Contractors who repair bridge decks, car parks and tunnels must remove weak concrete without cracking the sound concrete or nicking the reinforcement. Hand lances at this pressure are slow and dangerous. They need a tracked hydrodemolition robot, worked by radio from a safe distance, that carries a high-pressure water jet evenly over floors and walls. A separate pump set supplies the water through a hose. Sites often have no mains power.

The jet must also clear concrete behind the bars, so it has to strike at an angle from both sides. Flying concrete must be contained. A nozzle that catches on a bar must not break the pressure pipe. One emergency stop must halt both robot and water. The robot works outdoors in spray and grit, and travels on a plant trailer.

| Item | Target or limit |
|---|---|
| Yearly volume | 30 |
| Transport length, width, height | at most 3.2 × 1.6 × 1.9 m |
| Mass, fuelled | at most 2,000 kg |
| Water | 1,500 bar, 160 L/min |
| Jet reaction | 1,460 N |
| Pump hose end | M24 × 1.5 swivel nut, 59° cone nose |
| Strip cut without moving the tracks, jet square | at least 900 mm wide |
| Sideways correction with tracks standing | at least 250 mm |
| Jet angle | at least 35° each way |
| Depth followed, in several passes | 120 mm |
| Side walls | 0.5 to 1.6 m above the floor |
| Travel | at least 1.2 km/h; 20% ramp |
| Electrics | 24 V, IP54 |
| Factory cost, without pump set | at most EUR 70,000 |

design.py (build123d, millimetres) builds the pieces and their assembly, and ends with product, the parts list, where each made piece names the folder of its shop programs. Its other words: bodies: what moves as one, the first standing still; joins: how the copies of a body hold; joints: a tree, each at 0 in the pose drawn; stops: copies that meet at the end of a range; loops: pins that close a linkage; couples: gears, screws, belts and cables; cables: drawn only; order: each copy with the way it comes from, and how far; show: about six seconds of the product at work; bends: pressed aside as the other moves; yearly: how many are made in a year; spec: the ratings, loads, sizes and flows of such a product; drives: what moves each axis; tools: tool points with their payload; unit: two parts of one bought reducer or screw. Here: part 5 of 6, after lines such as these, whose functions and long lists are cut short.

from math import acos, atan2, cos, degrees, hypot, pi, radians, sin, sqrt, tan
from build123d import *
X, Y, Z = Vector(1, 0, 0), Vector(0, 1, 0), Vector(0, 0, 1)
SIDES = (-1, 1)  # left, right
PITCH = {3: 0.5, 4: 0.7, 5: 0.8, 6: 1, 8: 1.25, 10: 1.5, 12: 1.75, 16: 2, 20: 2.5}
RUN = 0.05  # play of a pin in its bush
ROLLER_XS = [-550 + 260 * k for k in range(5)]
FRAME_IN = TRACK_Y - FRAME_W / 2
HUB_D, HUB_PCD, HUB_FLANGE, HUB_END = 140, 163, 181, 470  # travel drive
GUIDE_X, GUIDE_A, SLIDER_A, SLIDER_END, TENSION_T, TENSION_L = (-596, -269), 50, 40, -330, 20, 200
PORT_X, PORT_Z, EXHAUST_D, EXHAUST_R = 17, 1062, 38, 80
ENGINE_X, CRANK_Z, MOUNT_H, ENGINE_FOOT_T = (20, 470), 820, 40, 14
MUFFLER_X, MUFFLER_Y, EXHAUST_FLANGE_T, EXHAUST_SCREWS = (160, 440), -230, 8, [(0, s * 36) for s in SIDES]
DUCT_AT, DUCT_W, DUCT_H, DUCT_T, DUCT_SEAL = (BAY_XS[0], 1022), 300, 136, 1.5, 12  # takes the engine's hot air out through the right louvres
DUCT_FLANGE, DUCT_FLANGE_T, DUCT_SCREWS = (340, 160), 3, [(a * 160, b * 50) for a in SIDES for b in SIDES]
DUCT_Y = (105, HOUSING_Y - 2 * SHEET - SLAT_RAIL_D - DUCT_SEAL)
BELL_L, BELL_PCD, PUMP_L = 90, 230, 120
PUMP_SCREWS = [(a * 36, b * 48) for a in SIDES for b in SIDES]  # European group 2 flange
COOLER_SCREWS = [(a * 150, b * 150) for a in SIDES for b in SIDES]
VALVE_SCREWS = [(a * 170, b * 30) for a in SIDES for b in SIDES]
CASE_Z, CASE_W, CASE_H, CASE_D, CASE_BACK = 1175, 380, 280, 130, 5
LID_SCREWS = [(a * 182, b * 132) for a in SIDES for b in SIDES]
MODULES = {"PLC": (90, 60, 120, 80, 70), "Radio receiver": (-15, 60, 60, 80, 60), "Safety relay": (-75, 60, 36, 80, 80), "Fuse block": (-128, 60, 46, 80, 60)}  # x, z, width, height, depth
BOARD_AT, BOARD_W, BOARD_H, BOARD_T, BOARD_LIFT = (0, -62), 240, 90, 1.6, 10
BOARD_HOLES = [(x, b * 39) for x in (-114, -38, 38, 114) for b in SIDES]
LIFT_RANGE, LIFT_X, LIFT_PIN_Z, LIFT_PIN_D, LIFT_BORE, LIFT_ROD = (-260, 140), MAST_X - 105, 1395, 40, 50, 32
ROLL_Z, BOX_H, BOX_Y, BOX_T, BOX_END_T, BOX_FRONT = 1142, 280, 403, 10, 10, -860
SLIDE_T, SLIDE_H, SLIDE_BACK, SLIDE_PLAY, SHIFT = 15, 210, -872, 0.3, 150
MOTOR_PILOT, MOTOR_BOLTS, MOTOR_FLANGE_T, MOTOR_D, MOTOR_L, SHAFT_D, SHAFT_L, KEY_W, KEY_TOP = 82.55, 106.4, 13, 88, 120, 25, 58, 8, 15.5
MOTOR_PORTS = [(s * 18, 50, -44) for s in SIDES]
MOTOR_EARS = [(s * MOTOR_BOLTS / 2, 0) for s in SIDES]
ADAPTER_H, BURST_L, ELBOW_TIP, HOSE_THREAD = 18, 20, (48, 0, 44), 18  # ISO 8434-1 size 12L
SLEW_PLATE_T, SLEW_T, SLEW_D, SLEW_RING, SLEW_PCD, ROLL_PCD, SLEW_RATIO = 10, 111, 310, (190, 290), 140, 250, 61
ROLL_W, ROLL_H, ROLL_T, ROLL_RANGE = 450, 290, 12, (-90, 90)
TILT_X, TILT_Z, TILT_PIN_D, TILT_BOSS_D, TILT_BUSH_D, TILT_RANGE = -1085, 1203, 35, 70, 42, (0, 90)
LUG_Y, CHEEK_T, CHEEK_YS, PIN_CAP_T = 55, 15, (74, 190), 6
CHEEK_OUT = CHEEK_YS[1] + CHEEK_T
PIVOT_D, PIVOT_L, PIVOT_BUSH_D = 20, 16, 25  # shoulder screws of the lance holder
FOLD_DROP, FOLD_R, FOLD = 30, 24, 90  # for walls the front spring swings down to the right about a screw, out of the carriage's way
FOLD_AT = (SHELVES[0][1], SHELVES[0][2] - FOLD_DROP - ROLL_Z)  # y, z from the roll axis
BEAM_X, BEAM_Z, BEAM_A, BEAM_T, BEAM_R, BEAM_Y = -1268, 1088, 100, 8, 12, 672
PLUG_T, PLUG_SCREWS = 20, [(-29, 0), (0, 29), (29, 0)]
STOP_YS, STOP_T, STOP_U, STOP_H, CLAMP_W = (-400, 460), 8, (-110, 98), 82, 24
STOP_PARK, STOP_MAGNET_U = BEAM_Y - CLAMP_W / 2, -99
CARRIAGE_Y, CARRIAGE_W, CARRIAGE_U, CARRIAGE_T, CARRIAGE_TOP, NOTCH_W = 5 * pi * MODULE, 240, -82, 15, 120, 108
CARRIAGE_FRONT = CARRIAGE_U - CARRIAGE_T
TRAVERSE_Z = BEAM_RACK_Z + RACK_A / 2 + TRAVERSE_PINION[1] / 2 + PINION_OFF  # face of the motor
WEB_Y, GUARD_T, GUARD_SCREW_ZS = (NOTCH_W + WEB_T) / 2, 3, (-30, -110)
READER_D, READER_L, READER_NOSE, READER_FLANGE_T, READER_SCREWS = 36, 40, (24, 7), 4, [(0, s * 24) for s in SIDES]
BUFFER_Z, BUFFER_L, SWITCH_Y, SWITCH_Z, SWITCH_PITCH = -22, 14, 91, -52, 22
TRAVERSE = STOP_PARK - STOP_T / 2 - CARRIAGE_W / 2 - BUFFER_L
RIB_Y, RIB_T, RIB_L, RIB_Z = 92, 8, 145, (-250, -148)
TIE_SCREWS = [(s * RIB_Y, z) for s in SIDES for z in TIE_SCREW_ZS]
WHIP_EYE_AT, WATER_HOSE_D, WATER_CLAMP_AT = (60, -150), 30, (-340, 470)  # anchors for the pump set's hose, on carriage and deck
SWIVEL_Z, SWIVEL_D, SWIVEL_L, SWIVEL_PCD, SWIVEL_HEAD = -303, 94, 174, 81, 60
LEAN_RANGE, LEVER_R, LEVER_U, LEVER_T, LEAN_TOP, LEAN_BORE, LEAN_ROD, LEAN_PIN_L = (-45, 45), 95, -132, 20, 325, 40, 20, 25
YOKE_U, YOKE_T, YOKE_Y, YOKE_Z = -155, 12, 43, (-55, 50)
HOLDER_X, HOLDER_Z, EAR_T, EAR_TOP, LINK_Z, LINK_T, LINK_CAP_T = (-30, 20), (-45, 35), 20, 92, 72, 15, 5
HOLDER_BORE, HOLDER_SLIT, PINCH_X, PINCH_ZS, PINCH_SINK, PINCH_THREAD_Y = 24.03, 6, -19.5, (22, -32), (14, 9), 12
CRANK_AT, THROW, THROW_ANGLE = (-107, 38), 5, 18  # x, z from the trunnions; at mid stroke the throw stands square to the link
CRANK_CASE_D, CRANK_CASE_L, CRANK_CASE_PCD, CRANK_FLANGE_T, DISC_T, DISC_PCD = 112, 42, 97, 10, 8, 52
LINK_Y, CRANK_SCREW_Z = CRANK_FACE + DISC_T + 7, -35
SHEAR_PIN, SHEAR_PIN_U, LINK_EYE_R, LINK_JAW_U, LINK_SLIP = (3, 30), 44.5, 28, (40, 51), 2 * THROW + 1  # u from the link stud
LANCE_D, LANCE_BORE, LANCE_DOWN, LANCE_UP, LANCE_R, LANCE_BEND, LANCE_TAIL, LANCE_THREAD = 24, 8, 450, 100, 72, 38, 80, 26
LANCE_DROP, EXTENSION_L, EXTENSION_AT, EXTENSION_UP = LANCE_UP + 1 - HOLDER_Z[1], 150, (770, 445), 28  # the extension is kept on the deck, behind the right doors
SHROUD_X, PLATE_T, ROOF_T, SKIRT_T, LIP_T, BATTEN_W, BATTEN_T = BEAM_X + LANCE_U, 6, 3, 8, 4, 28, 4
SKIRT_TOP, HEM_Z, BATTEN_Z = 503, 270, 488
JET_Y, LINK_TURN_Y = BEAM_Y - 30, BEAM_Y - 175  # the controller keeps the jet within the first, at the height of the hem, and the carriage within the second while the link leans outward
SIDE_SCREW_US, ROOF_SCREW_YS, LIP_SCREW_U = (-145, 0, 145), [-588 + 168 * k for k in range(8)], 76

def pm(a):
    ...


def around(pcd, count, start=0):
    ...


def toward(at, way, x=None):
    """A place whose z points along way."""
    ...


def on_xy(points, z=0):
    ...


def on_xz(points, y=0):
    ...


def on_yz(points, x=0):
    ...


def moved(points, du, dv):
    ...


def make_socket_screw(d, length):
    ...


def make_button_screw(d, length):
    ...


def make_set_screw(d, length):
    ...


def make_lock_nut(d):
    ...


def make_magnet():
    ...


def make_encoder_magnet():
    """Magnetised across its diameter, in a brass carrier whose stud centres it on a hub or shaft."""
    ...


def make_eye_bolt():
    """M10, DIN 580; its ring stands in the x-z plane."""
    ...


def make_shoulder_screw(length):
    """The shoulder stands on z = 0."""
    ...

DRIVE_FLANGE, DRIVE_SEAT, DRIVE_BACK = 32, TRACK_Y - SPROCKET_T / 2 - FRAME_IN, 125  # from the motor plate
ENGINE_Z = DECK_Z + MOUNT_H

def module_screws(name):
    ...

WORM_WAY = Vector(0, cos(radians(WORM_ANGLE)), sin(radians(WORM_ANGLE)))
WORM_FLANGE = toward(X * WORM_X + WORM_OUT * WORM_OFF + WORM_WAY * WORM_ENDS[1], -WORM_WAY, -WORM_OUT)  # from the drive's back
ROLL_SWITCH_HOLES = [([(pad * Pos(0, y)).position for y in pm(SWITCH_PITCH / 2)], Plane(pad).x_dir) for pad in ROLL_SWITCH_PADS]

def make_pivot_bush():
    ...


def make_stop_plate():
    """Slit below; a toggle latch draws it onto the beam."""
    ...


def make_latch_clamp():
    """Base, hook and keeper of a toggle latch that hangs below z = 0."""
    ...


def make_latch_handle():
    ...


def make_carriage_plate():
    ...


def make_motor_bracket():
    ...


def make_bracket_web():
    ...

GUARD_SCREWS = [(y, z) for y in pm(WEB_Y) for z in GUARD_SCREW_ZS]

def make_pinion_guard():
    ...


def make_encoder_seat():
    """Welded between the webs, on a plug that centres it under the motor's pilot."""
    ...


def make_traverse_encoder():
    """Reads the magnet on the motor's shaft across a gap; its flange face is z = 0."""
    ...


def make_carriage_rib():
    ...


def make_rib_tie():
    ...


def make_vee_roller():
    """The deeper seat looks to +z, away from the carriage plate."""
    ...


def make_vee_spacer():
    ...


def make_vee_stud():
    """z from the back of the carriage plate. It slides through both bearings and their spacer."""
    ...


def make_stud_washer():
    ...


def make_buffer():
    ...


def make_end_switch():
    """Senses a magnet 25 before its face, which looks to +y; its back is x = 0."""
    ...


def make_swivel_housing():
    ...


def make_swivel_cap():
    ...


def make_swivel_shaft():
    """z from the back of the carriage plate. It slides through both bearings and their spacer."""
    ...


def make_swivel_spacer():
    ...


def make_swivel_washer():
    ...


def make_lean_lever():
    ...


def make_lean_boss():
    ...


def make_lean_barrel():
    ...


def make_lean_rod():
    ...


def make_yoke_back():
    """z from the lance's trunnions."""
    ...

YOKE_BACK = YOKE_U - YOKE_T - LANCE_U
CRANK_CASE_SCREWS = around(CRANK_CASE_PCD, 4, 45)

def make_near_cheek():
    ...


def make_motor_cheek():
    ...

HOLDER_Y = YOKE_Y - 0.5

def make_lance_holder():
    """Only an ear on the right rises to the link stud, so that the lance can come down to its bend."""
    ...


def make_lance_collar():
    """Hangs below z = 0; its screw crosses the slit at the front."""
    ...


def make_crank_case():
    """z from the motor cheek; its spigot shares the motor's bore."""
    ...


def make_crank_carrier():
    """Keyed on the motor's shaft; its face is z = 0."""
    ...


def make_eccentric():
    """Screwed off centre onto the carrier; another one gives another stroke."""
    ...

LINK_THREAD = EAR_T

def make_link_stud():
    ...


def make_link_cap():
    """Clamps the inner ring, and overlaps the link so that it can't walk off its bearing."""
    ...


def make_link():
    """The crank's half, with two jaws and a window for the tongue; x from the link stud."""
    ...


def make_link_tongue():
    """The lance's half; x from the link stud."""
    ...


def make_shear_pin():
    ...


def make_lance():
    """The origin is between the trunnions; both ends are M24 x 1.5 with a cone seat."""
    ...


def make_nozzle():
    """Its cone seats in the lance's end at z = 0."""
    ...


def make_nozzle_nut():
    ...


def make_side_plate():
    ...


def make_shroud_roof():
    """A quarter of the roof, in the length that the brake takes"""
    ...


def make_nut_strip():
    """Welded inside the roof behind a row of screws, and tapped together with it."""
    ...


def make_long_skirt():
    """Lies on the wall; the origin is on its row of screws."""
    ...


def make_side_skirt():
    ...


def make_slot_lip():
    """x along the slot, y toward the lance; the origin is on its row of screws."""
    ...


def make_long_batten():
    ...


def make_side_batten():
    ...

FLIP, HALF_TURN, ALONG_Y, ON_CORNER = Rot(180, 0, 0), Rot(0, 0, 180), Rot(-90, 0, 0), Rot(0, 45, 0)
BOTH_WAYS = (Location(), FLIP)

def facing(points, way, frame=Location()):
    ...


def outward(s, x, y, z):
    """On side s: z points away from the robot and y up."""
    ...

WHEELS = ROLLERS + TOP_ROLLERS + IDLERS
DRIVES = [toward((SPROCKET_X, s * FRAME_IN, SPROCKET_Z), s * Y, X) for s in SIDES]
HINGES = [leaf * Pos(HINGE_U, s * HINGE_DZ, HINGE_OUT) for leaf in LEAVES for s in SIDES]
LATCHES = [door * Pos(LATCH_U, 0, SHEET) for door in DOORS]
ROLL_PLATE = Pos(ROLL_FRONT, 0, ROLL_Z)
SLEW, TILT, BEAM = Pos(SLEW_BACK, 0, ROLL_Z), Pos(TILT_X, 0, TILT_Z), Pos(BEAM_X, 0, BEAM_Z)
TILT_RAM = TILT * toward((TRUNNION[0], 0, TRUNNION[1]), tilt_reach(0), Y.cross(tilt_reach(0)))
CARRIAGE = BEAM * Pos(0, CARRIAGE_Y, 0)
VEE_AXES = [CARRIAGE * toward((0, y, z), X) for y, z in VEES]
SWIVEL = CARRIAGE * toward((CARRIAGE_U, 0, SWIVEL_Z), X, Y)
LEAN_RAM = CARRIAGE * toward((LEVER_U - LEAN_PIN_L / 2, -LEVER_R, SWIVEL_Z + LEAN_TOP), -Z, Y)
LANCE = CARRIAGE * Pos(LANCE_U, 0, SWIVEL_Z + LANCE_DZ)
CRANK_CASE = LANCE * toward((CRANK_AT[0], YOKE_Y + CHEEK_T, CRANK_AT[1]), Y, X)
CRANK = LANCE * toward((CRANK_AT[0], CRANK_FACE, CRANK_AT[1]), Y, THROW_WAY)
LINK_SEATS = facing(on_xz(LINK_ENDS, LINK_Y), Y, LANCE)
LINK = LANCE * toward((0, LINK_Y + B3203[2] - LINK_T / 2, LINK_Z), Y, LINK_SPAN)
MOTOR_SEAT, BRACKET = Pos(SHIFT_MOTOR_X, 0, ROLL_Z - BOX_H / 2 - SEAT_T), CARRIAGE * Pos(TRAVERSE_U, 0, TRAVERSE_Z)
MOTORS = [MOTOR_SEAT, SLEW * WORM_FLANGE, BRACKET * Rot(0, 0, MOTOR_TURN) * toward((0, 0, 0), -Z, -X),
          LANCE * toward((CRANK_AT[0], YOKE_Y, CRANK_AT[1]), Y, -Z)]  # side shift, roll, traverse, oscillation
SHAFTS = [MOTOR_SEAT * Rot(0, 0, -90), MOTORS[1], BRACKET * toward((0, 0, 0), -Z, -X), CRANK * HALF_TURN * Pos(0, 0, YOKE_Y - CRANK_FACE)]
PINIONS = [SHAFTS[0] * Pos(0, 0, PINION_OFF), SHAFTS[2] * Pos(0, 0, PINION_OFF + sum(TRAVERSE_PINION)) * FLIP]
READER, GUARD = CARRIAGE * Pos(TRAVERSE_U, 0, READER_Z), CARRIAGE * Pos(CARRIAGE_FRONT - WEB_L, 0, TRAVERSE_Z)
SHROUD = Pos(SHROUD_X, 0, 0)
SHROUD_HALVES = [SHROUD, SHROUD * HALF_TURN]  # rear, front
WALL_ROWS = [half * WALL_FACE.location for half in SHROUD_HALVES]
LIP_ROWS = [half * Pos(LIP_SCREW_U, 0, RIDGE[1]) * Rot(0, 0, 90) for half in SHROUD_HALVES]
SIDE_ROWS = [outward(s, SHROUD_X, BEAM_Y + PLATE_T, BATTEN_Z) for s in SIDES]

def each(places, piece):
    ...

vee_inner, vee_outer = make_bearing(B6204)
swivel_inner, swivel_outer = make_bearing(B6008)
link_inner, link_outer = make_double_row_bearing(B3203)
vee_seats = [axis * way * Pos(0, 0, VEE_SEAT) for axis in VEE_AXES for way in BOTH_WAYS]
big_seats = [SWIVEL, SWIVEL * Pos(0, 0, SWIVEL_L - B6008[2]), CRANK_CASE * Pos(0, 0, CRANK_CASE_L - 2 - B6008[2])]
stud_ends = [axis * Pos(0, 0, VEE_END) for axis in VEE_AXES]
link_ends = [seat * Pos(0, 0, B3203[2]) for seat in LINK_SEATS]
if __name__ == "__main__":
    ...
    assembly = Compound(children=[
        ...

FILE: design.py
        *each([BEAM * Pos(0, y, 0) for y in STOP_YS], make_stop_plate()),  # Stop plate
        *each([BEAM * Pos(0, y, -STOP_H) for y in STOP_YS], make_latch_clamp()),  # Toggle latch
        *each([BEAM * Pos(0, y, -STOP_H) for y in STOP_YS], make_latch_handle()),  # Toggle handle
        *each([BEAM * toward((STOP_MAGNET_U, y - s * STOP_T / 2, SWITCH_Z), -s * Y) for s, y in zip(SIDES, STOP_YS)], make_magnet()),  # Stop magnet

        CARRIAGE * Pos(CARRIAGE_U, 0, 0) * make_carriage_plate(),  # Carriage plate-1
        CARRIAGE * toward((CARRIAGE_FRONT, *WHIP_EYE_AT), -X, Z) * make_eye_bolt(),  # Whip eye-1
        BRACKET * make_motor_bracket(),  # Motor bracket-1
        *each([CARRIAGE * Pos(CARRIAGE_FRONT, s * WEB_Y, TRAVERSE_Z) for s in SIDES], make_bracket_web()),  # Bracket web
        GUARD * make_pinion_guard(),  # Pinion guard-1
        *each(facing(on_yz(GUARD_SCREWS, -GUARD_T), -X, GUARD), make_button_screw(4, 10)),  # Guard screw
        READER * make_encoder_seat(),  # Encoder seat-1
        READER * make_traverse_encoder(),  # Traverse encoder-1
        *each(facing(on_xy(READER_SCREWS, -READER_FLANGE_T), -Z, READER), make_socket_screw(4, 10)),  # Traverse encoder screw
        SHAFTS[2] * Pos(0, 0, SHAFT_L) * make_encoder_magnet(),  # Encoder magnet-2
        *each([CARRIAGE * Pos(CARRIAGE_U, s * RIB_Y, 0) for s in SIDES], make_carriage_rib()),  # Carriage rib
        CARRIAGE * Pos(CARRIAGE_U + RIB_L, 0, 0) * make_rib_tie(),  # Rib tie-1
        *each(facing(on_yz(TIE_SCREWS, CARRIAGE_U + RIB_L + RIB_T), X, CARRIAGE), make_socket_screw(4, 16)),  # Tie screw
        *each(VEE_AXES, make_vee_roller()),  # Vee roller
        *each([p * Pos(0, 0, CARRIAGE_U) for p in VEE_AXES], make_vee_stud()),  # Vee stud
        *each(vee_seats, vee_inner),  # Vee bearing inner
        *each(vee_seats, vee_outer),  # Vee bearing outer
        *each(VEE_AXES, make_vee_spacer()),  # Vee spacer
        *each([p * Pos(0, 0, CARRIAGE_FRONT) * FLIP for p in VEE_AXES], make_lock_nut(16)),  # Stud nut
        *each(stud_ends, make_stud_washer()),  # Stud washer
        *each([p * Pos(0, 0, PIN_CAP_T) for p in stud_ends], make_button_screw(6, 16)),  # Stud screw
        *each([CARRIAGE * outward(s, CARRIAGE_U - CARRIAGE_T / 2, CARRIAGE_W / 2, BUFFER_Z) for s in SIDES], make_buffer()),  # Buffer
        *each([CARRIAGE * Pos(CARRIAGE_FRONT, s * SWITCH_Y, SWITCH_Z) * way for s, way in zip(SIDES, BOTH_WAYS[::-1])], make_end_switch()),  # End switch
        *each(facing([(CARRIAGE_FRONT - 10, s * SWITCH_Y + k * SWITCH_PITCH / 2, SWITCH_Z) for s in SIDES for k in SIDES], -X, CARRIAGE), make_socket_screw(4, 20)),  # Switch screw

        SWIVEL * make_swivel_housing(),  # Swivel housing-1
        *each(facing(on_xy(around(SWIVEL_PCD, 6), -CARRIAGE_T), -Z, SWIVEL), make_socket_screw(6, 25)),  # Swivel screw
        *each(big_seats, swivel_inner),  # Swivel bearing inner
        *each(big_seats, swivel_outer),  # Swivel bearing outer
        SWIVEL * make_swivel_shaft(),  # Swivel shaft-1
        SWIVEL * Pos(0, 0, SWIVEL_L / 2) * make_swivel_spacer(),  # Swivel spacer-1
        SWIVEL * Pos(0, 0, SWIVEL_L) * make_swivel_washer(),  # Swivel washer-1
        SWIVEL * Pos(0, 0, SWIVEL_L + PIN_CAP_T) * make_button_screw(8, 20),  # Swivel shaft screw-1
        SWIVEL * Pos(0, 0, SWIVEL_L) * make_swivel_cap(),  # Swivel cap-1
        *each(facing(on_xy(around(SWIVEL_PCD, 3), SWIVEL_L + 6), Z, SWIVEL), make_socket_screw(6, 16)),  # Swivel cap screw
        CARRIAGE * Pos(LEVER_U, 0, SWIVEL_Z) * make_lean_lever(),  # Lean lever-1
        CARRIAGE * toward((CARRIAGE_FRONT, -LEVER_R, SWIVEL_Z + LEAN_TOP), -X) * make_lean_boss(),  # Lean boss-1
        LEAN_RAM * make_lean_barrel(),  # Lean barrel-1
        LEAN_RAM * make_lean_rod(),  # Lean rod-1
        *each(facing([(LEVER_U, -LEVER_R, SWIVEL_Z + z) for z in (LEAN_TOP, 0)], -X, CARRIAGE), make_shoulder_screw(LEAN_PIN_L)),  # Lean screw
        LANCE * Pos(YOKE_BACK + YOKE_T, 0, 0) * make_yoke_back(),  # Yoke back-1
        LANCE * Pos(0, -YOKE_Y - CHEEK_T / 2, 0) * make_near_cheek(),  # Near cheek-1
        LANCE * Pos(0, YOKE_Y + CHEEK_T / 2, 0) * make_motor_cheek(),  # Motor cheek-1
        LANCE * make_lance_holder(),  # Lance holder-1
        *each([LANCE * toward((0, s * (YOKE_Y + CHEEK_T), 0), -s * Y) for s in SIDES], make_pivot_bush()),  # Pivot bush
        *each([LANCE * toward((0, s * HOLDER_Y, 0), s * Y) for s in SIDES], make_shoulder_screw(PIVOT_L)),  # Pivot screw
        *each([LANCE * outward(1, PINCH_X, HOLDER_Y - PINCH_SINK[1], z) for z in PINCH_ZS], make_socket_screw(8, 70)),  # Lance screw
        CRANK_CASE * make_crank_case(),  # Crank case-1
        *each(facing(on_xy(CRANK_CASE_SCREWS, CRANK_CASE_L), Z, CRANK_CASE), make_socket_screw(6, 55)),  # Crank case screw
        CRANK * HALF_TURN * make_crank_carrier(),  # Crank carrier-1
        CRANK * toward(((SHAFT_D - RUN) / 2 + 8, 0, CRANK_SCREW_Z), X) * make_set_screw(6, 8),  # Carrier screw-1
        CRANK * Pos(THROW, 0, 0) * make_eccentric(),  # Eccentric-1
        *each(facing(on_xy(around(DISC_PCD, 3, 60), DISC_T), Z, CRANK), make_socket_screw(5, 16)),  # Eccentric screw
        LANCE * toward((0, HOLDER_Y, LINK_Z), Y) * make_link_stud(),  # Link stud-1
        LINK * make_link(),  # Link-1
        LINK * make_link_tongue(),  # Link tongue-1
        LINK * Pos(SHEAR_PIN_U, 0, 0) * ALONG_Y * make_shear_pin(),  # Shear pin-1
        *each(LINK_SEATS, link_inner),  # Link bearing inner
        *each(LINK_SEATS, link_outer),  # Link bearing outer
        *each(link_ends, make_link_cap()),  # Link cap
        *each([p * Pos(0, 0, LINK_CAP_T) for p in link_ends], make_button_screw(6, 16)),  # Link cap screw
        LANCE * make_lance(),  # Lance-1
        LANCE * Pos(0, 0, HOLDER_Z[0]) * make_lance_collar(),  # Lance collar-1
        LANCE * Pos(0, 0, -LANCE_DOWN) * make_nozzle(),  # Nozzle-1
        LANCE * Pos(0, 0, -LANCE_DOWN) * make_nozzle_nut(),  # Nozzle nut-1

        *each([SHROUD * Pos(0, s * (BEAM_Y + PLATE_T / 2), 0) for s in SIDES], make_side_plate()),  # Side plate
        *each([BEAM * outward(s, u, BEAM_Y + PLATE_T, z) for s in SIDES for u, z in PLUG_SCREWS], make_socket_screw(12, 25)),  # Side plate screw
        *each([half * Pos(0, s * BEAM_Y / 2, 0) for half in SHROUD_HALVES for s in SIDES], make_shroud_roof()),  # Shroud roof
        *each([p * Pos(0, 0, -ROOF_T) * Rot(0, 0, 90) for p in WALL_ROWS + LIP_ROWS], make_nut_strip()),  # Nut strip
        *each(WALL_ROWS, make_long_skirt()),  # Long skirt
        *each(SIDE_ROWS, make_side_skirt()),  # Side skirt
        *each([LIP_ROWS[0], LIP_ROWS[1] * Pos(0, 0, LIP_T) * Rot(0, 180, 0)], make_slot_lip()),  # Slot lip
        *each([p * Pos(0, 0, SKIRT_T) for p in WALL_ROWS] + [p * Pos(0, 0, LIP_T) for p in LIP_ROWS], make_long_batten()),  # Long batten
        *each([p * Pos(0, 0, SKIRT_T) for p in SIDE_ROWS], make_side_batten()),  # Side batten
        *each([p * Pos(u, 0, SKIRT_T + BATTEN_T) for rows, us in ((WALL_ROWS, ROOF_SCREW_YS), (SIDE_ROWS, SIDE_SCREW_US)) for p in rows for u in us], make_button_screw(6, 20)),  # Skirt screw
        *each([p * Pos(u, 0, LIP_T + BATTEN_T) for p in LIP_ROWS for u in ROOF_SCREW_YS], make_button_screw(6, 16)),  # Lip screw
    ])


# ---------------------------------------------------------------- The product

S235, S355, DC01, C45, CRMO, FREE, STAINLESS, BRONZE = ("mild steel S235", "structural steel S355", "steel DC01", "steel C45", "alloy steel 42CrMo4", "free-cutting steel 11SMnPb30",
                                                        "stainless steel 304", "phosphor bronze")
BLACK, RED, GREY, BLUE, ZINC, RUBBER = "#1b1c20 paint", "#d8141e paint", "#b4c0c0 paint", "#1f55b8 paint", "zinc steel", "#26272a rubber"


def made(count, material, finish=None, **more):
    return count, {"material": material, "finish": finish or material, **more}


def bought(count, name, finish=None, grams=None, **more):
    return count, {"bought": name, **({"finish": finish} if finish else {}), **({"grams": grams} if grams else {}), **more}


def threads(points, way, d, length, male=False, pitch=None):
    return [{"male": male, "d": d, "pitch": pitch or PITCH[d], "from": tuple(Vector(p)), "to": tuple(Vector(p) + Vector(way) * length)} for p in points]


ORIGIN = [(0, 0, 0)]
TRAVEL = "hydraulic wheel motor 630 mL/rev with planetary gearbox, spring brake and counterbalance valve"
ORBITAL, SMALL_ORBITAL = (f"orbital oil motor {size} mL/rev, SAE A two-bolt flange, 25 keyed shaft" for size in (80, 50))
SQUARE_ORBITAL = ORBITAL + ", square gear housing"
PROXIMITY = "magnetic proximity sensor 24 V, range 25, IP67"
MOTOR_THREADS, SHAFT_THREAD = threads(MOTOR_PORTS, -Y, 20.955, 16, pitch=1.814), threads([(0, 0, SHAFT_L)], -Z, 8, 18)
ADAPTER_THREADS, BURST_THREADS = (threads(ORIGIN, -Z, 20.955, 13, True, 1.814) + threads([(0, 0, ADAPTER_H + longer)], -Z, HOSE_THREAD, 10, True, 1.5) for longer in (0, BURST_L))
ELBOW_THREAD = threads([(0, 0, ADAPTER_H)], -Z, HOSE_THREAD, 9, pitch=1.5)
SLEWING = "nine-inch enclosed worm slewing drive, reducer 61:1, with four-point ball race and lip seals"
LIFT_RAM = "oil cylinder 50/32 x 400 with wiper and counterbalance valve"
TILT_CYLINDER = "oil cylinder 63/32 x 102 with trunnion sockets, load-holding valve and built-in stroke sensor 24 V, IP67"
LEAN_CYLINDER = "oil cylinder 40/20 x 150 with eyes and built-in stroke sensor 24 V, IP67"
HINGE, LATCH, TOGGLE, HOSE_SPRING = "weld-on hinge 48", "quarter-turn latch M22", "weld-on toggle latch 3 kN", "hose support spring 50 with plug and hose clamp"

PARTS = {  # socket screws are class 12.9, and every screw without a lock nut goes in with medium thread locker
    "Track": bought(2, "rubber track 230 x 72 with steel cord and cores", RUBBER, 68000, material="rubber NR"),
    "Track frame": made(2, S235, BLACK), "Lower roller": made(10, C45, BLACK), "Top roller": made(2, C45, BLACK), "Idler": made(2, C45, BLACK),
    "Roller axle": made(12, C45, ZINC), "Idler axle": made(2, C45, ZINC), "Axle collar": made(28, FREE, ZINC),
    "Wheel bearing inner": bought(24, "BEARING 6205"), "Wheel bearing outer": bought(24, "BEARING 6205"),
    "Idler bearing inner": bought(4, "ball bearing 6305-2RS 25 x 62 x 17", "steel", 80), "Idler bearing outer": bought(4, "ball bearing 6305-2RS 25 x 62 x 17", "steel", 150),
    "Roller seal": bought(24, "shaft seal 32 x 52 x 7 with dust lip", RUBBER, 18, material="rubber NBR"), "Idler seal": bought(4, "shaft seal 32 x 62 x 7 with dust lip", RUBBER, 28, material="rubber NBR"),
    "Axle nut": bought(28, "flanged lock nut M16, DIN 6926", BLACK, 55, threads=threads(ORIGIN, Z, 16, 19)), "Axle washer": bought(2, "ISO7089 M16", BLACK),
    "Roller post": made(2, S355, BLACK), "Motor plate": made(2, S355, BLACK),
    "Travel motor": bought(2, TRAVEL, BLACK, 19000, threads=threads(on_xy(around(HUB_PCD, 6)), Z, 10, 20)),
    "Travel hub": bought(2, TRAVEL, BLACK, 9000, threads=threads(on_xy(around(HUB_PCD, 6), DRIVE_SEAT), -Z, 10, 20) + threads([(0, 0, HUB_END - FRAME_IN)], -Z, 8, 14)),
    "Sprocket": made(2, "wear steel 450 HB", BLACK), "Travel motor screw": bought(12, "ISO4762 M10x40"), "Sprocket screw": bought(12, "ISO4762 M10x35", "blackened steel"),
    "Fork arm": made(4, S355, BLACK), "Fork bridge": made(2, S355, BLACK), "Fork slider": made(2, S355, BLACK), "Fork guide": made(2, S355, BLACK), "Guide packer": made(2, S235, BLACK),
    "Tension plate": made(2, S355, BLACK, threads=threads(ORIGIN, X, 20, TENSION_T)), "Tension screw": bought(2, "ISO4017 M20x200", BLACK), "Tension nut": bought(2, "ISO4032 M20", BLACK),
    "Front cross tube": made(1, S355, BLACK), "Rear cross tube": made(1, S355, BLACK), "Tube cap": made(2, S235, BLACK), "Gusset": made(4, S355, BLACK),
    "Lashing ring": bought(4, "weld-on lashing ring 2 t", BLACK, 550, material=S355),
    "Bearer": made(2, S355, BLACK), "Bearer front cap": made(2, S235, BLACK), "Bearer rear cap": made(2, S235, BLACK),
    "Encoder arm": made(1, S235, BLACK), "Encoder arm screw": bought(2, "ISO7380 M8x16", "blackened steel"),
    "Step encoder": bought(1, "magnetic rotary encoder 24 V in a stainless box, IP67", STAINLESS, 700), "Encoder screw": bought(2, "ISO4762 M6x14"),
    "Encoder magnet": bought(2, "encoder target, diametrically magnetised, in a brass carrier with M8 stud", "brass", 12, threads=threads(ORIGIN, -Z, 8, 10, True)),

    "Deck plate": made(1, S235, BLACK), "Side rim": made(2, S235, BLACK), "End rim": made(2, S235, BLACK), "Joist": made(4, S355, BLACK), "Nut bar": made(3, S355, BLACK),
    "Left side": made(1, DC01, RED), "Right side": made(1, DC01, RED), "Housing roof": made(1, DC01, RED), "Front wall": made(1, DC01, RED), "Rear wall": made(1, DC01, RED),
    "Screw bar": made(10, S235, GREY), "Service panel": made(1, DC01, RED), "Panel screw": bought(8, "ISO7380 M6x12", STAINLESS),
    "Access panel": made(3, DC01, RED), "Access screw": bought(12, "ISO7380 M6x12", STAINLESS), "Louvre baffle": made(1, DC01, RED),
    "Louvre rail": made(4, DC01, RED), "Louvre slat": made(24, DC01, RED), "Latch door": made(2, DC01, RED), "Plain door": made(2, DC01, RED),
    "Hinge base": bought(8, HINGE, RED, 25, material=S235), "Hinge flap": bought(8, HINGE, RED, 25, material=S235),
    "Latch housing": bought(2, LATCH, "chrome", 70, material="zinc", threads=threads([(0, 0, -1)], -Z, 22, 13, True, 1.5)),
    "Latch knob": bought(2, LATCH, "blackened steel", 25, threads=threads([(0, 0, -17)], Z, 5, 10)),
    "Latch nut": bought(2, "thin nut M22 x 1.5", ZINC, 10, threads=threads(ORIGIN, Z, 22, 4, pitch=1.5)),
    "Latch tongue": bought(2, "cranked latch cam 36", ZINC, 18), "Tongue screw": bought(2, "ISO7380 M5x8"),
    "Exhaust collar": made(1, S235, BLACK),
    "Edge trim": bought(1, "clip-on edge trim for 2 mm sheet, 400 long", RUBBER, 40, material="rubber EPDM"),
    "Cable clamp": bought(1, "cable clamp 8 on a weld plate, DIN 3015 light series", "black plastic", 60, material=S235),
    "Water clamp": bought(1, "hose clamp 30 on a weld plate, DIN 3015 heavy series", "black plastic", 320, material=S235),
    "Extension clamp": bought(1, "pipe clamp 24 on a weld plate, DIN 3015 heavy series", "black plastic", 240, material=S235),
    "Deck grommet": bought(1, "rubber grommet 110", RUBBER, 45, material="rubber NBR"), "Mast grommet": bought(1, "rubber grommet 38", RUBBER, 10, material="rubber NBR"),
    "Emergency stop": bought(1, "emergency stop button 22 mm, two break contacts, 24 V 6 A, with plug", "#d01010 plastic", 80, threads=threads([(0, 0, -1)], -Z, 22, 17, True, 1.5)),
    "Key switch": bought(1, "key starter switch 22 mm, 24 V 20 A, with plug", "chrome", 90, threads=threads([(0, 0, -1)], -Z, 22, 17, True, 1.5)),
    "Antenna": bought(1, "puck antenna 433 MHz with M22 stud and coaxial plug, IP67", "black plastic", 70, threads=threads([(0, 0, -1)], -Z, 22, 17, True, 1.5)),
    "Switch nut": bought(3, "thin nut M22 x 1.5", ZINC, 10, threads=threads(ORIGIN, Z, 22, 4, pitch=1.5)), "Housing screw": bought(10, "ISO7380 M6x10", STAINLESS),

    "Engine mount": bought(4, "rubber engine mount 60 x 40, M10", RUBBER, 280, threads=threads(ORIGIN, -Z, 10, 10, True) + threads([(0, 0, MOUNT_H)], -Z, 10, 16)),
    "Engine": bought(1, "air-cooled twin diesel engine 15 kW at 3000 rpm with 24 V starter, 25 A alternator, stop solenoid, hot-air outlet and silencer", "#55595e paint", 125000,
                     threads=threads(on_yz(moved(around(BELL_PCD, 4, 45), 0, CRANK_Z - ENGINE_Z), ENGINE_X[1]), -X, 10, 22)
                     + threads(on_yz(moved(EXHAUST_SCREWS, MUFFLER_Y, PORT_Z - ENGINE_Z), MUFFLER_X[0]), X, 8, 16)
                     + threads(on_xz(moved(DUCT_SCREWS, DUCT_AT[0], DUCT_AT[1] - ENGINE_Z), DUCT_Y[0]), -Y, 6, 14)),
    "Exhaust flange": made(1, STAINLESS), "Exhaust screw": bought(2, "ISO4762 M8x20", STAINLESS),
    "Engine bolt": bought(4, "ISO4017 M10x25"), "Bell screw": bought(4, "ISO4762 M10x30"), "Pump screw": bought(4, "ISO4762 M8x30"),
    "Bell housing": bought(1, "bell housing with flexible coupling for a group 2 pump", "aluminium", 4500, threads=threads(on_xy(PUMP_SCREWS, BELL_L), -Z, 8, 18)),
    "Oil pump": bought(1, "gear pump 12 mL/rev, 35 L/min at 160 bar", "#303236 paint", 4200), "Exhaust pipe": made(1, STAINLESS),
    "Exhaust hose": bought(1, "stainless exhaust bellows 38 x 170 with a band clamp on each cuff", STAINLESS, 330, material=STAINLESS), "Tailpipe": made(1, STAINLESS, "blackened steel"),
    "Exhaust packing": bought(1, "glass-fibre rope packing ring 38 x 44 x 7, 550 C", "#26272a paint", 5),
    "Duct flange": made(1, S235, ZINC), "Duct wall": made(2, DC01, ZINC), "Duct seal": made(1, "foam", RUBBER), "Duct screw": bought(4, "ISO4762 M6x12"),
    "Tank base": made(1, S235, GREY), "Tank wall": made(2, S235, GREY), "Tank lid": made(1, S235, GREY), "Tank screw": bought(4, "ISO4762 M10x16"),
    "Tank baffle": made(1, S235, BLACK), "Tank rim": made(1, S235, BLACK), "Tank gasket": made(1, "rubber NBR", RUBBER), "Tank lid screw": bought(12, "ISO4762 M6x20"),
    "Drain plug": bought(1, "magnetic drain plug M12 with bonded seal", ZINC, 22, threads=threads(ORIGIN, -Z, 12, 10, True)),
    "Suction strainer": bought(1, "flanged suction pipe with gasket and strainer 100 L/min", ZINC, 1400), "Return filter": bought(1, "tank-top return filter 60 L/min, 10 micron, with gasket", "aluminium", 1200),
    "Filler breather": bought(1, "filler breather with basket, dipstick and gasket", "chrome", 250), "Level switch": bought(1, "oil level and temperature switch 24 V with gasket", "black plastic", 180),
    "Fitting screw": bought(8, "ISO4762 M6x16"), "Cooler stand": made(1, S235, BLACK), "Cooler screw": bought(4, "ISO4762 M8x16"),
    "Oil cooler": bought(1, "oil cooler 6 kW with guarded fan 24 V 100 W and thermostatic bypass", "#2c2e30 paint", 11000, threads=threads(on_xz(COOLER_SCREWS), -Y, 8, 16)),
    "Control stand": made(1, S235, BLACK), "Valve screw": bought(4, "ISO4762 M8x16"),
    "Valve bank": bought(1, "bank of nine proportional valves 24 V 0.8 A with port reliefs and make-up checks, load-sensing unloader and 160 bar main relief", BLUE, 48000, threads=threads(on_xz(VALVE_SCREWS), Y, 8, 18)),
    "Control case": bought(1, "steel enclosure 380 x 280 x 130, IP65", "#cfd2cf paint", 6500,
                           threads=threads(on_xz(LID_SCREWS, CASE_D), -Y, 5, 16) + threads(on_xz([p for name in MODULES for p in module_screws(name)], CASE_BACK), -Y, 4, CASE_BACK)
                           + threads(on_xz(moved(BOARD_HOLES, *BOARD_AT), CASE_BACK + BOARD_LIFT), -Y, 3, 8)),
    "Control lid": bought(1, "enclosure lid 380 x 280 with gasket", "#cfd2cf paint", 1650), "Case screw": bought(4, "ISO4762 M6x16"), "Case nut": bought(4, "ISO7040 M6"), "Lid screw": bought(4, "ISO7380 M5x12"),
    "PLC": bought(1, "PLC 24 V 8 W, 24 inputs with 4 analogue and 2 counters, 20 PWM outputs", "#3b4148 plastic", 450), "Radio receiver": bought(1, "radio remote receiver 24 V 3 W with stop channel and pump link", "#e0b020 plastic", 300),
    "Safety relay": bought(1, "safety relay 24 V with 16 A contacts", "#e8d020 plastic", 220), "Fuse block": bought(1, "fuse block 24 V with four ways: 15, 10, 7.5 and 3 A", "black plastic", 140),
    "Module screw": bought(8, "ISO4762 M4x8"),
    "Valve board": made(1, "FR4", "green plastic"), "Board screw": bought(8, "ISO7380 M3x8"),
    "Case grommet": bought(3, "membrane grommet 40 for several cables", RUBBER, 5, material="rubber EPDM"),
    "Battery fuse": bought(1, "battery terminal clamp with 30 A cube fuse and cover", "#d01010 plastic", 120),
    "Battery": bought(2, "lead-acid starter battery 12 V 55 Ah", "black plastic", 14500), "Battery chock": made(3, S235, BLACK), "Battery strap": made(2, S235, ZINC), "Strap screw": bought(4, "ISO4762 M8x12"),
    "Fuel tank": bought(1, "diesel tank 12 L with filler hose, cap and tap", "#303236 paint", 4500), "Fuel tank screw": bought(4, "ISO4762 M8x12"),

    "Mast foot": made(1, S355, GREY), "Mast wall": made(2, S235, GREY), "Mast cap": made(1, S235, GREY), "Foot bolt": bought(8, "ISO4017 M16x40", "blackened steel"),
    "Hatch": made(2, S235, GREY), "Hatch frame": made(2, S235, GREY), "Hatch screw": bought(8, "ISO10642 M6x12"), "Lift stop": made(2, S235, ZINC), "Lift stop screw": bought(4, "ISO7380 M6x16", "blackened steel"),
    "Lift barrel": bought(1, LIFT_RAM, BLACK, 7500), "Lift rod": bought(1, LIFT_RAM, "chrome", 4200), "Lift screw": bought(4, "ISO4762 M8x25"),
    "Lift pin": made(1, CRMO, ZINC), "Large pin cap": made(4, FREE, ZINC), "Small pin cap": made(2, FREE, ZINC), "Pin screw": bought(6, "ISO7380 M8x20"),
    "Sleeve end": made(2, S355, GREY), "Sleeve side": made(2, S355, GREY), "Slide pad": made(8, "acetal (POM)", "white plastic"), "Pad shim": made(8, DC01, ZINC), "Pad screw": bought(16, "ISO4762 M8x30"),
    "Cover bar": made(4, S235, GREY), "Cover side": made(2, STAINLESS), "Cover front": made(1, STAINLESS), "Cover rear": made(1, STAINLESS), "Cover top": made(1, STAINLESS),
    "Cover screw": bought(8, "ISO7380 M6x12", STAINLESS),

    "Box post": made(2, S355, GREY), "Box back": made(1, S355, GREY), "Box floor": made(1, S355, GREY), "Motor seat": made(1, S355, GREY), "Box top": made(1, S355, GREY), "Box end": made(2, S355, GREY), "Box rail": made(2, S355, GREY),
    "Guide strip": made(2, S235, ZINC), "Strip screw": bought(8, "ISO4762 M10x45", "blackened steel"),
    "Slide liner": made(2, "acetal (POM)", "black plastic"), "Liner screw": bought(4, "ISO10642 M5x12", STAINLESS),
    "Slide plate": made(1, S355, ZINC), "Rack bar": made(1, S235, ZINC), "Rack shim": made(1, DC01, ZINC), "Shift rack": made(1, C45, ZINC), "Shift rack screw": bought(4, "ISO4762 M8x45"),
    "Oil motor": bought(2, ORBITAL, BLUE, 5200, threads=MOTOR_THREADS), "Oil motor shaft": bought(2, ORBITAL, "steel", 620, threads=SHAFT_THREAD),
    "Traverse motor": bought(1, SQUARE_ORBITAL, BLUE, 5700, threads=MOTOR_THREADS), "Traverse motor shaft": bought(1, SQUARE_ORBITAL, "steel", 620, threads=SHAFT_THREAD),
    "Crank motor": bought(1, SMALL_ORBITAL, BLUE, 5000, threads=MOTOR_THREADS), "Crank motor shaft": bought(1, SMALL_ORBITAL, "steel", 620, threads=SHAFT_THREAD),
    "Motor screw": bought(8, "ISO4762 M12x25"), "Hose elbow": bought(4, "hose elbow DN6 with swivel nut M18 x 1.5 and crimped ferrule", ZINC, 90, threads=ELBOW_THREAD),
    "Wide elbow": bought(4, "hose elbow DN10 with swivel nut M18 x 1.5 and crimped ferrule", ZINC, 115, threads=ELBOW_THREAD),
    "Port adapter": bought(6, "adapter G1/2 to M18 x 1.5 cone", ZINC, 60, threads=ADAPTER_THREADS),
    "Burst valve": bought(2, "adapter G1/2 to M18 x 1.5 cone with hose-burst valve, closing at 12 L/min", ZINC, 115, threads=BURST_THREADS),
    "Shift pinion": made(1, CRMO, "blackened steel"), "Traverse pinion": made(1, CRMO, "blackened steel"), "Pinion screw": bought(2, "ISO4026 M6x10"),

    "Slew spacer": made(1, S355, BLACK), "Slew plate": made(1, S355, ZINC), "Slew screw": bought(6, "ISO4762 M12x55"),
    "Slew housing": bought(1, SLEWING, "#24262c paint", 29000, threads=threads(on_yz(around(SLEW_PCD, 6)), -X, 12, 28) + threads([(WORM_FLANGE * Pos(p)).position for p in MOTOR_EARS], -WORM_WAY, 12, 22)
                           + [thread for points, way in ROLL_SWITCH_HOLES for thread in threads(points, way, 4, 12)]),
    "Slew ring": bought(1, SLEWING, "#24262c paint", 17000, threads=threads(on_yz(around(ROLL_PCD, 6, 30), -SLEW_T), X, 12, 24)), "Slew worm": bought(1, SLEWING, "steel", 4000),
    "Roll switch": bought(2, PROXIMITY, "black plastic", 45), "Roll switch screw": bought(4, "ISO4762 M4x20"), "Roll magnet": bought(1, "MAGNET 20x3"),
    "Mast switch": bought(1, "inductive proximity sensor 24 V, range 15, IP67", "black plastic", 50), "Mast switch screw": bought(2, "ISO4762 M4x25"), "Fold screw": bought(2, "ISO4762 M8x16"),
    "Roll plate": made(1, S355, ZINC), "Roll screw": bought(6, "ISO4762 M12x30", "blackened steel"), "Tilt lug": made(2, S355, ZINC), "Tilt boss": made(1, S355, ZINC), "Tilt bush": made(2, BRONZE),
    "Tilt cheek": made(4, S355, ZINC), "Cheek tube": made(2, S355, ZINC), "Tilt pin": made(1, CRMO, ZINC), "Rod pin": made(1, CRMO, ZINC),
    "Pin sleeve": made(2, S355, ZINC), "Rod sleeve": made(4, S355, ZINC),
    "Tilt barrel": bought(1, TILT_CYLINDER, ZINC, 5200), "Tilt rod": bought(1, TILT_CYLINDER, "chrome", 2500),
    "Trunnion pin": made(2, CRMO, ZINC), "Trunnion screw": bought(6, "ISO4762 M6x16"), "Grease nipple": bought(1, "grease nipple M6, DIN 71412", ZINC, 3, threads=threads(ORIGIN, -Z, 6, 5, True)),
    "Spring shelf": made(2, STAINLESS), "Shelf gusset": made(4, STAINLESS), "Shelf doubler": made(1, STAINLESS), "Spring screw": bought(2, "ISO4762 M10x20"),
    "Spring plug": bought(2, HOSE_SPRING, ZINC, 200, threads=threads(ORIGIN, Z, 10, 18)), "Front hose spring": bought(1, HOSE_SPRING, "blackened steel", 1250),
    "Rear hose spring": bought(1, HOSE_SPRING, "blackened steel", 700), "Clamp plate": bought(2, HOSE_SPRING, ZINC, 320), "Hose clamp": bought(2, HOSE_SPRING, "#1c5a4c plastic", 260),

    "Beam": made(1, S355, ZINC), "Beam plug": made(2, S355, ZINC), "Rack saddle": made(6, S355, ZINC), "Beam rack": made(1, C45, ZINC), "Beam rack screw": bought(6, "ISO7380 M6x35"), "Beam rack washer": bought(6, "ISO7089 M6"),
    "Stop plate": made(2, S355, ZINC), "Toggle latch": bought(2, TOGGLE, ZINC, 160, material=S235), "Toggle handle": bought(2, TOGGLE, "#d81828 paint", 60),
    "Carriage plate": made(1, S355, ZINC), "Motor bracket": made(1, S355, ZINC), "Bracket web": made(2, S355, ZINC), "Pinion guard": made(1, S235, ZINC), "Carriage rib": made(2, S355, ZINC),
    "Whip eye": bought(1, "eye bolt M10, DIN 580", ZINC, 110, threads=threads(ORIGIN, -Z, 10, 17, True)),
    "Guard screw": bought(4, "ISO7380 M4x10", STAINLESS), "Encoder seat": made(1, S355, ZINC), "Traverse encoder screw": bought(2, "ISO4762 M4x10", STAINLESS),
    "Traverse encoder": bought(1, "bearingless absolute multiturn encoder 36 mm, magnetic, 24 V, 4 to 20 mA over 8 turns, IP67", "aluminium", 130),
    "Rib tie": made(1, S355, ZINC), "Tie screw": bought(6, "ISO4762 M4x16", STAINLESS), "Vee roller": made(4, CRMO, ZINC), "Vee stud": made(4, CRMO, ZINC), "Vee spacer": made(4, S355, ZINC),
    "Vee bearing inner": bought(8, "ball bearing 6204-2RS 20 x 47 x 14", "steel", 35), "Vee bearing outer": bought(8, "ball bearing 6204-2RS 20 x 47 x 14", "steel", 70), "Stud nut": bought(4, "ISO7040 M16", "blackened steel"),
    "Stud washer": made(4, FREE, ZINC), "Stud screw": bought(4, "ISO7380 M6x16"),
    "Buffer": bought(2, "rubber buffer 18 x 14, M6", RUBBER, 10, threads=threads(ORIGIN, -Z, 6, 10, True)),
    "End switch": bought(2, PROXIMITY, "#e07818 plastic", 45), "Stop magnet": bought(2, "MAGNET 20x3"), "Switch screw": bought(4, "ISO4762 M4x20"),

    "Swivel housing": made(1, C45, ZINC), "Swivel screw": bought(6, "ISO4762 M6x25"),
    "Swivel bearing inner": bought(3, "ball bearing 6008-2RS 40 x 68 x 15", "steel", 70), "Swivel bearing outer": bought(3, "ball bearing 6008-2RS 40 x 68 x 15", "steel", 120),

    "Swivel shaft": made(1, S355, ZINC), "Swivel spacer": made(1, S355, ZINC), "Swivel washer": made(1, FREE, ZINC), "Swivel shaft screw": bought(1, "ISO7380 M8x20"), "Swivel cap": made(1, "aluminium 6061-T6"),
    "Swivel cap screw": bought(3, "ISO4762 M6x16"), "Lean lever": made(1, S355, ZINC), "Lean boss": made(1, S355, ZINC),
    "Lean barrel": bought(1, LEAN_CYLINDER, ZINC, 1300), "Lean rod": bought(1, LEAN_CYLINDER, "chrome", 700),
    "Lean screw": bought(2, "shoulder screw 20 x 25, M16, class 12.9", ZINC, 165, threads=threads(ORIGIN, -Z, 16, 22, True)),
    "Yoke back": made(1, S355, ZINC), "Near cheek": made(1, S355, ZINC), "Motor cheek": made(1, S355, ZINC), "Lance holder": made(1, C45, ZINC),
    "Pivot bush": bought(2, "oil-filled sintered bronze bush 20 x 25 x 15", BRONZE, 18, material="sintered bronze"),
    "Pivot screw": bought(2, "shoulder screw 20 x 16, M16, class 12.9", ZINC, 145, threads=threads(ORIGIN, -Z, 16, 22, True)),
    "Lance screw": bought(2, "ISO4762 M8x70"), "Lance collar": bought(1, "slit clamp collar 24 x 45 x 15 with its M6 screw", STAINLESS, 130, material=STAINLESS),
    "Crank case": made(1, C45, ZINC), "Crank case screw": bought(4, "ISO4762 M6x55"), "Crank carrier": made(1, C45, ZINC), "Carrier screw": bought(1, "ISO4026 M6x8"), "Eccentric": made(1, CRMO, ZINC), "Eccentric screw": bought(3, "ISO4762 M5x16"),
    "Link stud": made(1, CRMO, ZINC, threads=threads([(0, 0, -4)], -Z, 16, LINK_THREAD - 4, True)), "Link": made(1, S355, ZINC), "Link bearing inner": bought(2, "double-row ball bearing 3203-2RS 17 x 40 x 17.5", "steel", 35), "Link bearing outer": bought(2, "double-row ball bearing 3203-2RS 17 x 40 x 17.5", "steel", 60),
    "Link tongue": made(1, S355, ZINC), "Shear pin": bought(1, "coiled spring pin 3 x 30, light duty, ISO 8751, martensitic stainless, 3.3 kN in double shear", STAINLESS, 1),
    "Link cap": made(2, FREE, ZINC), "Link cap screw": bought(2, "ISO7380 M6x16"),
    # Lance and extension are age-hardened to H1075, 860 MPa yield, and proof-tested at 2250 bar; their joints are made up to 100 N m with anti-seize paste
    "Lance": made(1, "stainless steel 17-4PH", threads=threads([(0, 0, -LANCE_DOWN)], Z, LANCE_D, LANCE_THREAD, True, 1.5)),
    "Lance extension": bought(1, "one-piece lance extension 24 x 150, bore 8, H1075, M24 x 1.5 with 59 degree cone, 60 degree seat and weep hole, 2000 bar", STAINLESS, 650, material="stainless steel 17-4PH"),
    "Nozzle": bought(1, "carbide water nozzle 2.6 in a stainless 17-4PH body with 59 degree sealing cone, 2000 bar", "steel", 35),
    "Nozzle nut": bought(1, "nozzle cap nut M24 x 1.5 with weep hole, 2000 bar", STAINLESS, 230, threads=threads([(0, 0, 22)], -Z, LANCE_D, 24, pitch=1.5)),

    "Side plate": made(2, S355, ZINC), "Side plate screw": bought(6, "ISO4762 M12x25", "blackened steel"), "Shroud roof": made(4, S235, ZINC), "Nut strip": made(4, S235, ZINC),
    "Long skirt": made(2, "rubber NR", RUBBER), "Side skirt": made(2, "rubber NR", RUBBER), "Slot lip": made(2, "rubber NR", RUBBER),
    "Long batten": made(4, STAINLESS), "Side batten": made(2, STAINLESS), "Skirt screw": bought(22, "ISO7380 M6x20", STAINLESS), "Lip screw": bought(16, "ISO7380 M6x16", STAINLESS),
}


def every(*names):
    """All copies of these pieces."""
    return [f"{name}-{k + 1}" for name in names for k in range(PARTS[name][0])]


def share(k, of, *names):
    """The k-th of so many equal shares of each piece's copies: share(0, 2, ...) is the left side's."""
    return [f"{name}-{i + 1}" for name in names for i in range(k * PARTS[name][0] // of, (k + 1) * PARTS[name][0] // of)]


def some(name, *numbers):
    return [f"{name}-{k}" for k in numbers]


def spot(place, *offset):
    return tuple((place * Pos(*offset)).position if offset else place.position)


def way_of(place, way=Z):
    return tuple((place * Pos(way)).position - place.position)


def hinge(name, on, place, way=Z, **more):
    return {"name": name, "type": "hinge", "on": on, "moves": name, "at": spot(place), "axis": way_of(place, way), **more}


def slide(name, on, place, way, span=None, **more):
    return {"name": name, "type": "slide", "on": on, "moves": name, "at": spot(place), "axis": way_of(place, way), **({"range": span} if span else {}), **more}


SIDE_NAMES = ("left", "right")
WHEEL_COPIES = every("Lower roller", "Top roller", "Idler")
WHEEL_NAMES = [f"{side} roller {k + 1}" for side in SIDE_NAMES for k in range(len(ROLLER_XS))] + [f"{side} {wheel}" for wheel in ("top roller", "idler") for side in SIDE_NAMES]
AXLE_COPIES = every("Roller axle", "Idler axle")
WHEEL_INNERS, WHEEL_OUTERS, WHEEL_SEALS = every("Wheel bearing inner", "Idler bearing inner"), every("Wheel bearing outer", "Idler bearing outer"), every("Roller seal", "Idler seal")
MOTOR_COPIES, SHAFT_COPIES = every("Oil motor", "Traverse motor", "Crank motor"), every("Oil motor shaft", "Traverse motor shaft", "Crank motor shaft")
ADAPTER_COPIES, ELBOW_COPIES = [*some("Port adapter", 1, 2, 3, 4), *every("Burst valve"), *some("Port adapter", 5, 6)], every("Hose elbow", "Wide elbow")
LEAF_COPIES = every("Latch door", "Plain door")
LEAF_NAMES = [f"{side} {leaf}" for leaf in ("latch door", "plain door") for side in SIDE_NAMES]
PARKED = {"left stop": -STOP_PARK - STOP_YS[0], "right stop": STOP_PARK - STOP_YS[1]}
STOP_INNER = CHEEK_OUT + STOP_T / 2
TILT_FREE = 60  # up to here the carriage passes the upright hose mast
MAIN_BAR, PORT_BAR = 140, (80, 85)  # rated pressure; the port reliefs of traverse, crank and the lean cylinder's rod side open at the first and pass the full flow at the second
LEAN_PULL = [bar / 10 * pi / 4 * (LEAN_BORE ** 2 - LEAN_ROD ** 2) for bar in PORT_BAR]  # N; the relief of its bore side opens at 60 bar, which gives the same force


def traverse_limit(lean):
    """Where the controller turns the carriage, left and right of the beam's middle: the jet stays inside the hem, and the link off the right side plate. Nearer an end it limits the lean instead."""
    jet = (BEAM_Z + SWIVEL_Z - HEM_Z) * tan(radians(lean))
    return max(-TRAVERSE, -JET_Y - jet), min(TRAVERSE if lean >= 0 else LINK_TURN_Y, JET_Y - jet)


def relieved(rated):
    """What a motor gives behind its port reliefs, from what it gives at the main pressure."""
    return {word: round(rated * bar / MAIN_BAR) for word, bar in zip(("rated", "peak"), PORT_BAR)}


def motor(k):
    return [MOTOR_COPIES[k], *share(k, 4, "Motor screw"), *ADAPTER_COPIES[2 * k:2 * k + 2], *ELBOW_COPIES[2 * k:2 * k + 2]]


def hose_spring(k):
    return share(k, 2, "Spring shelf", "Shelf gusset", "Spring plug", "Spring screw", "Clamp plate", "Hose clamp") + [("Front hose spring-1", "Rear hose spring-1")[k]]


BODIES = {
    "frame": ["Deck plate-1"],
    **{name: [wheel, *WHEEL_OUTERS[2 * k:2 * k + 2], *WHEEL_SEALS[2 * k:2 * k + 2]] for k, (name, wheel) in enumerate(zip(WHEEL_NAMES, WHEEL_COPIES))},
    **{f"{side} sprocket": share(k, 2, "Travel hub", "Sprocket", "Sprocket screw") + ["Encoder magnet-1"] * (k == 0) for k, side in enumerate(SIDE_NAMES)},
    **{name: [leaf, *share(k, 4, "Hinge flap"), *(share(k, 2, "Latch housing", "Latch nut") if k < 2 else [])] for k, (name, leaf) in enumerate(zip(LEAF_NAMES, LEAF_COPIES))},
    **{f"{side} latch": share(k, 2, "Latch knob", "Latch tongue", "Tongue screw") for k, side in enumerate(SIDE_NAMES)},
    "lift": every("Lift rod", "Lift pin", "Sleeve end", "Sleeve side", "Slide pad", "Pad shim", "Pad screw", "Shelf doubler", "Cover bar", "Cover side", "Cover front", "Cover rear", "Cover top", "Cover screw", "Box post", "Box back",
                  "Box floor", "Motor seat", "Box top", "Box end", "Box rail", "Guide strip", "Slide liner", "Liner screw", "Strip screw") + some("Large pin cap", 1, 2) + some("Pin screw", 1, 2) + motor(0) + hose_spring(1),
    "shift pinion": ["Oil motor shaft-1", "Shift pinion-1", "Pinion screw-1"],
    "side shift": every("Slide plate", "Rack bar", "Rack shim", "Shift rack", "Shift rack screw", "Slew spacer", "Slew plate", "Slew housing", "Slew screw", "Roll switch", "Roll switch screw") + motor(1),
    "roll worm": ["Oil motor shaft-2", "Slew worm-1"],
    "head roll": every("Slew ring", "Roll plate", "Roll screw", "Tilt lug", "Tilt boss", "Tilt bush", "Grease nipple", "Trunnion pin", "Trunnion screw", "Roll magnet", "Mast switch", "Mast switch screw",
                       "Fold screw"),
    "hose mast": hose_spring(0),
    "tilt barrel": ["Tilt barrel-1"],
    "tilt rod": ["Tilt rod-1"],
    "tilt": every("Tilt cheek", "Cheek tube", "Pin sleeve", "Rod sleeve", "Beam rack washer", "Tilt pin", "Rod pin", "Small pin cap", "Beam", "Beam plug", "Rack saddle", "Beam rack", "Beam rack screw", "Side plate", "Side plate screw", "Shroud roof",
                  "Nut strip", "Long skirt", "Side skirt", "Slot lip", "Long batten", "Side batten", "Skirt screw", "Lip screw") + some("Large pin cap", 3, 4) + some("Pin screw", 3, 4, 5, 6),
    **{f"{side} stop": share(k, 2, "Stop plate", "Toggle latch", "Toggle handle", "Stop magnet") for k, side in enumerate(SIDE_NAMES)},
    "traverse": every("Carriage plate", "Motor bracket", "Bracket web", "Pinion guard", "Carriage rib", "Rib tie", "Vee stud", "Vee bearing inner", "Stud nut", "Buffer", "End switch", "Switch screw",
                      "Swivel housing", "Swivel screw", "Swivel cap", "Swivel cap screw", "Lean boss", "Stud washer", "Stud screw", "Whip eye",
                      "Vee spacer", "Guard screw", "Tie screw", "Encoder seat", "Traverse encoder", "Traverse encoder screw")
    + some("Swivel bearing outer", 1, 2) + ["Lean screw-1"] + motor(2),
    "traverse pinion": ["Traverse motor shaft-1", "Traverse pinion-1", "Pinion screw-2", "Encoder magnet-2"],
    **{f"vee roller {k + 1}": share(k, 4, "Vee roller", "Vee bearing outer") for k in range(4)},
    "lean barrel": ["Lean barrel-1"],
    "lean rod": ["Lean rod-1"],
    "lance angle": every("Swivel shaft", "Swivel spacer", "Swivel washer", "Swivel shaft screw", "Lean lever", "Yoke back", "Near cheek", "Motor cheek", "Crank case", "Crank case screw", "Pivot bush")
    + some("Swivel bearing inner", 1, 2) + ["Swivel bearing outer-3", "Lean screw-2"] + motor(3),
    "crank": every("Crank carrier", "Carrier screw", "Eccentric", "Eccentric screw") + ["Crank motor shaft-1", "Swivel bearing inner-3", "Link bearing inner-1", "Link cap-1", "Link cap screw-1"],
    "link": every("Link", "Link tongue", "Shear pin", "Link bearing outer"),
    "oscillation": every("Lance holder", "Lance screw", "Link stud", "Pivot screw") + ["Link bearing inner-2", "Link cap-2", "Link cap screw-2"],
    "lance height": every("Lance", "Lance collar", "Nozzle", "Nozzle nut"),
}

JOINTS = [
    *[hinge(f"{side} sprocket", "frame", Pos(spot(p)), -Y) for side, p in zip(SIDE_NAMES, DRIVES)],
    *[hinge(name, "frame", Pos(spot(p)), -Y) for name, p in zip(WHEEL_NAMES, WHEELS)],
    *[hinge(name, "frame", HINGES[2 * k], Y, range=[0, 170], holds_by="hand", after={f"{SIDE_NAMES[k % 2]} latch": 90, **({LEAF_NAMES[k - 2]: 90} if k > 1 else {})}) for k, name in enumerate(LEAF_NAMES)],
    *[hinge(f"{side} latch", f"{side} latch door", p, holds_by=[f"Latch tongue-{k + 1}", ("Left side-1", "Right side-1")[k]]) for k, (side, p) in enumerate(zip(SIDE_NAMES, LATCHES))],
    slide("lift", "frame", Pos(LIFT_X, 0, LIFT_PIN_Z), Z, LIFT_RANGE),
    hinge("shift pinion", "lift", PINIONS[0]),
    slide("side shift", "lift", Pos(SLIDE_BACK, 0, ROLL_Z), Y, pm(SHIFT)),
    hinge("roll worm", "side shift", MOTORS[1]),
    hinge("head roll", "side shift", SLEW, X, range=ROLL_RANGE),  # side walls are cut with the head rolled; the side shift then sets the stand-off
    hinge("hose mast", "head roll", ROLL_PLATE * Pos(0, *FOLD_AT), -X, range=(0, FOLD), holds_by=["Spring shelf-1", "Roll plate-1"]),
    # The tilt stops at TILT_FREE until the mast switch sees the hose mast folded; then the carriage has its whole stroke at any tilt
    hinge("tilt", "head roll", TILT, Y, range=TILT_RANGE, after={"hose mast": FOLD}),
    hinge("tilt barrel", "head roll", TILT_RAM, Y),
    slide("tilt rod", "tilt barrel", TILT_RAM, Z),
    slide("left stop", "tilt", BEAM * Pos(0, STOP_YS[0], 0), Y, (PARKED["left stop"], -STOP_INNER - STOP_YS[0]), holds_by=["Stop plate-1", "Beam-1"]),
    slide("right stop", "tilt", BEAM * Pos(0, STOP_YS[1], 0), Y, (STOP_INNER - STOP_YS[1], PARKED["right stop"]), holds_by=["Stop plate-2", "Beam-1"]),
    slide("traverse", "tilt", CARRIAGE, Y, (-TRAVERSE - CARRIAGE_Y, TRAVERSE - CARRIAGE_Y), after=PARKED),  # for a leaning lance: see traverse_limit
    hinge("traverse pinion", "traverse", PINIONS[1]),
    *[hinge(f"vee roller {k + 1}", "traverse", p) for k, p in enumerate(VEE_AXES)],
    hinge("lance angle", "traverse", SWIVEL, range=LEAN_RANGE),
    hinge("lean barrel", "traverse", LEAN_RAM, Y),
    slide("lean rod", "lean barrel", LEAN_RAM, Z),
    hinge("crank", "lance angle", CRANK),
    hinge("link", "crank", LINK_SEATS[0]),
    hinge("oscillation", "lance angle", LANCE, Y),
    # Set by hand and entered on the handset: a lance that would reach below the hem when upright keeps its lean for both ways of the sweep
    slide("lance height", "oscillation", LANCE, Z, (-LANCE_DROP, 0), holds_by=["Lance holder-1", "Lance-1"]),
]
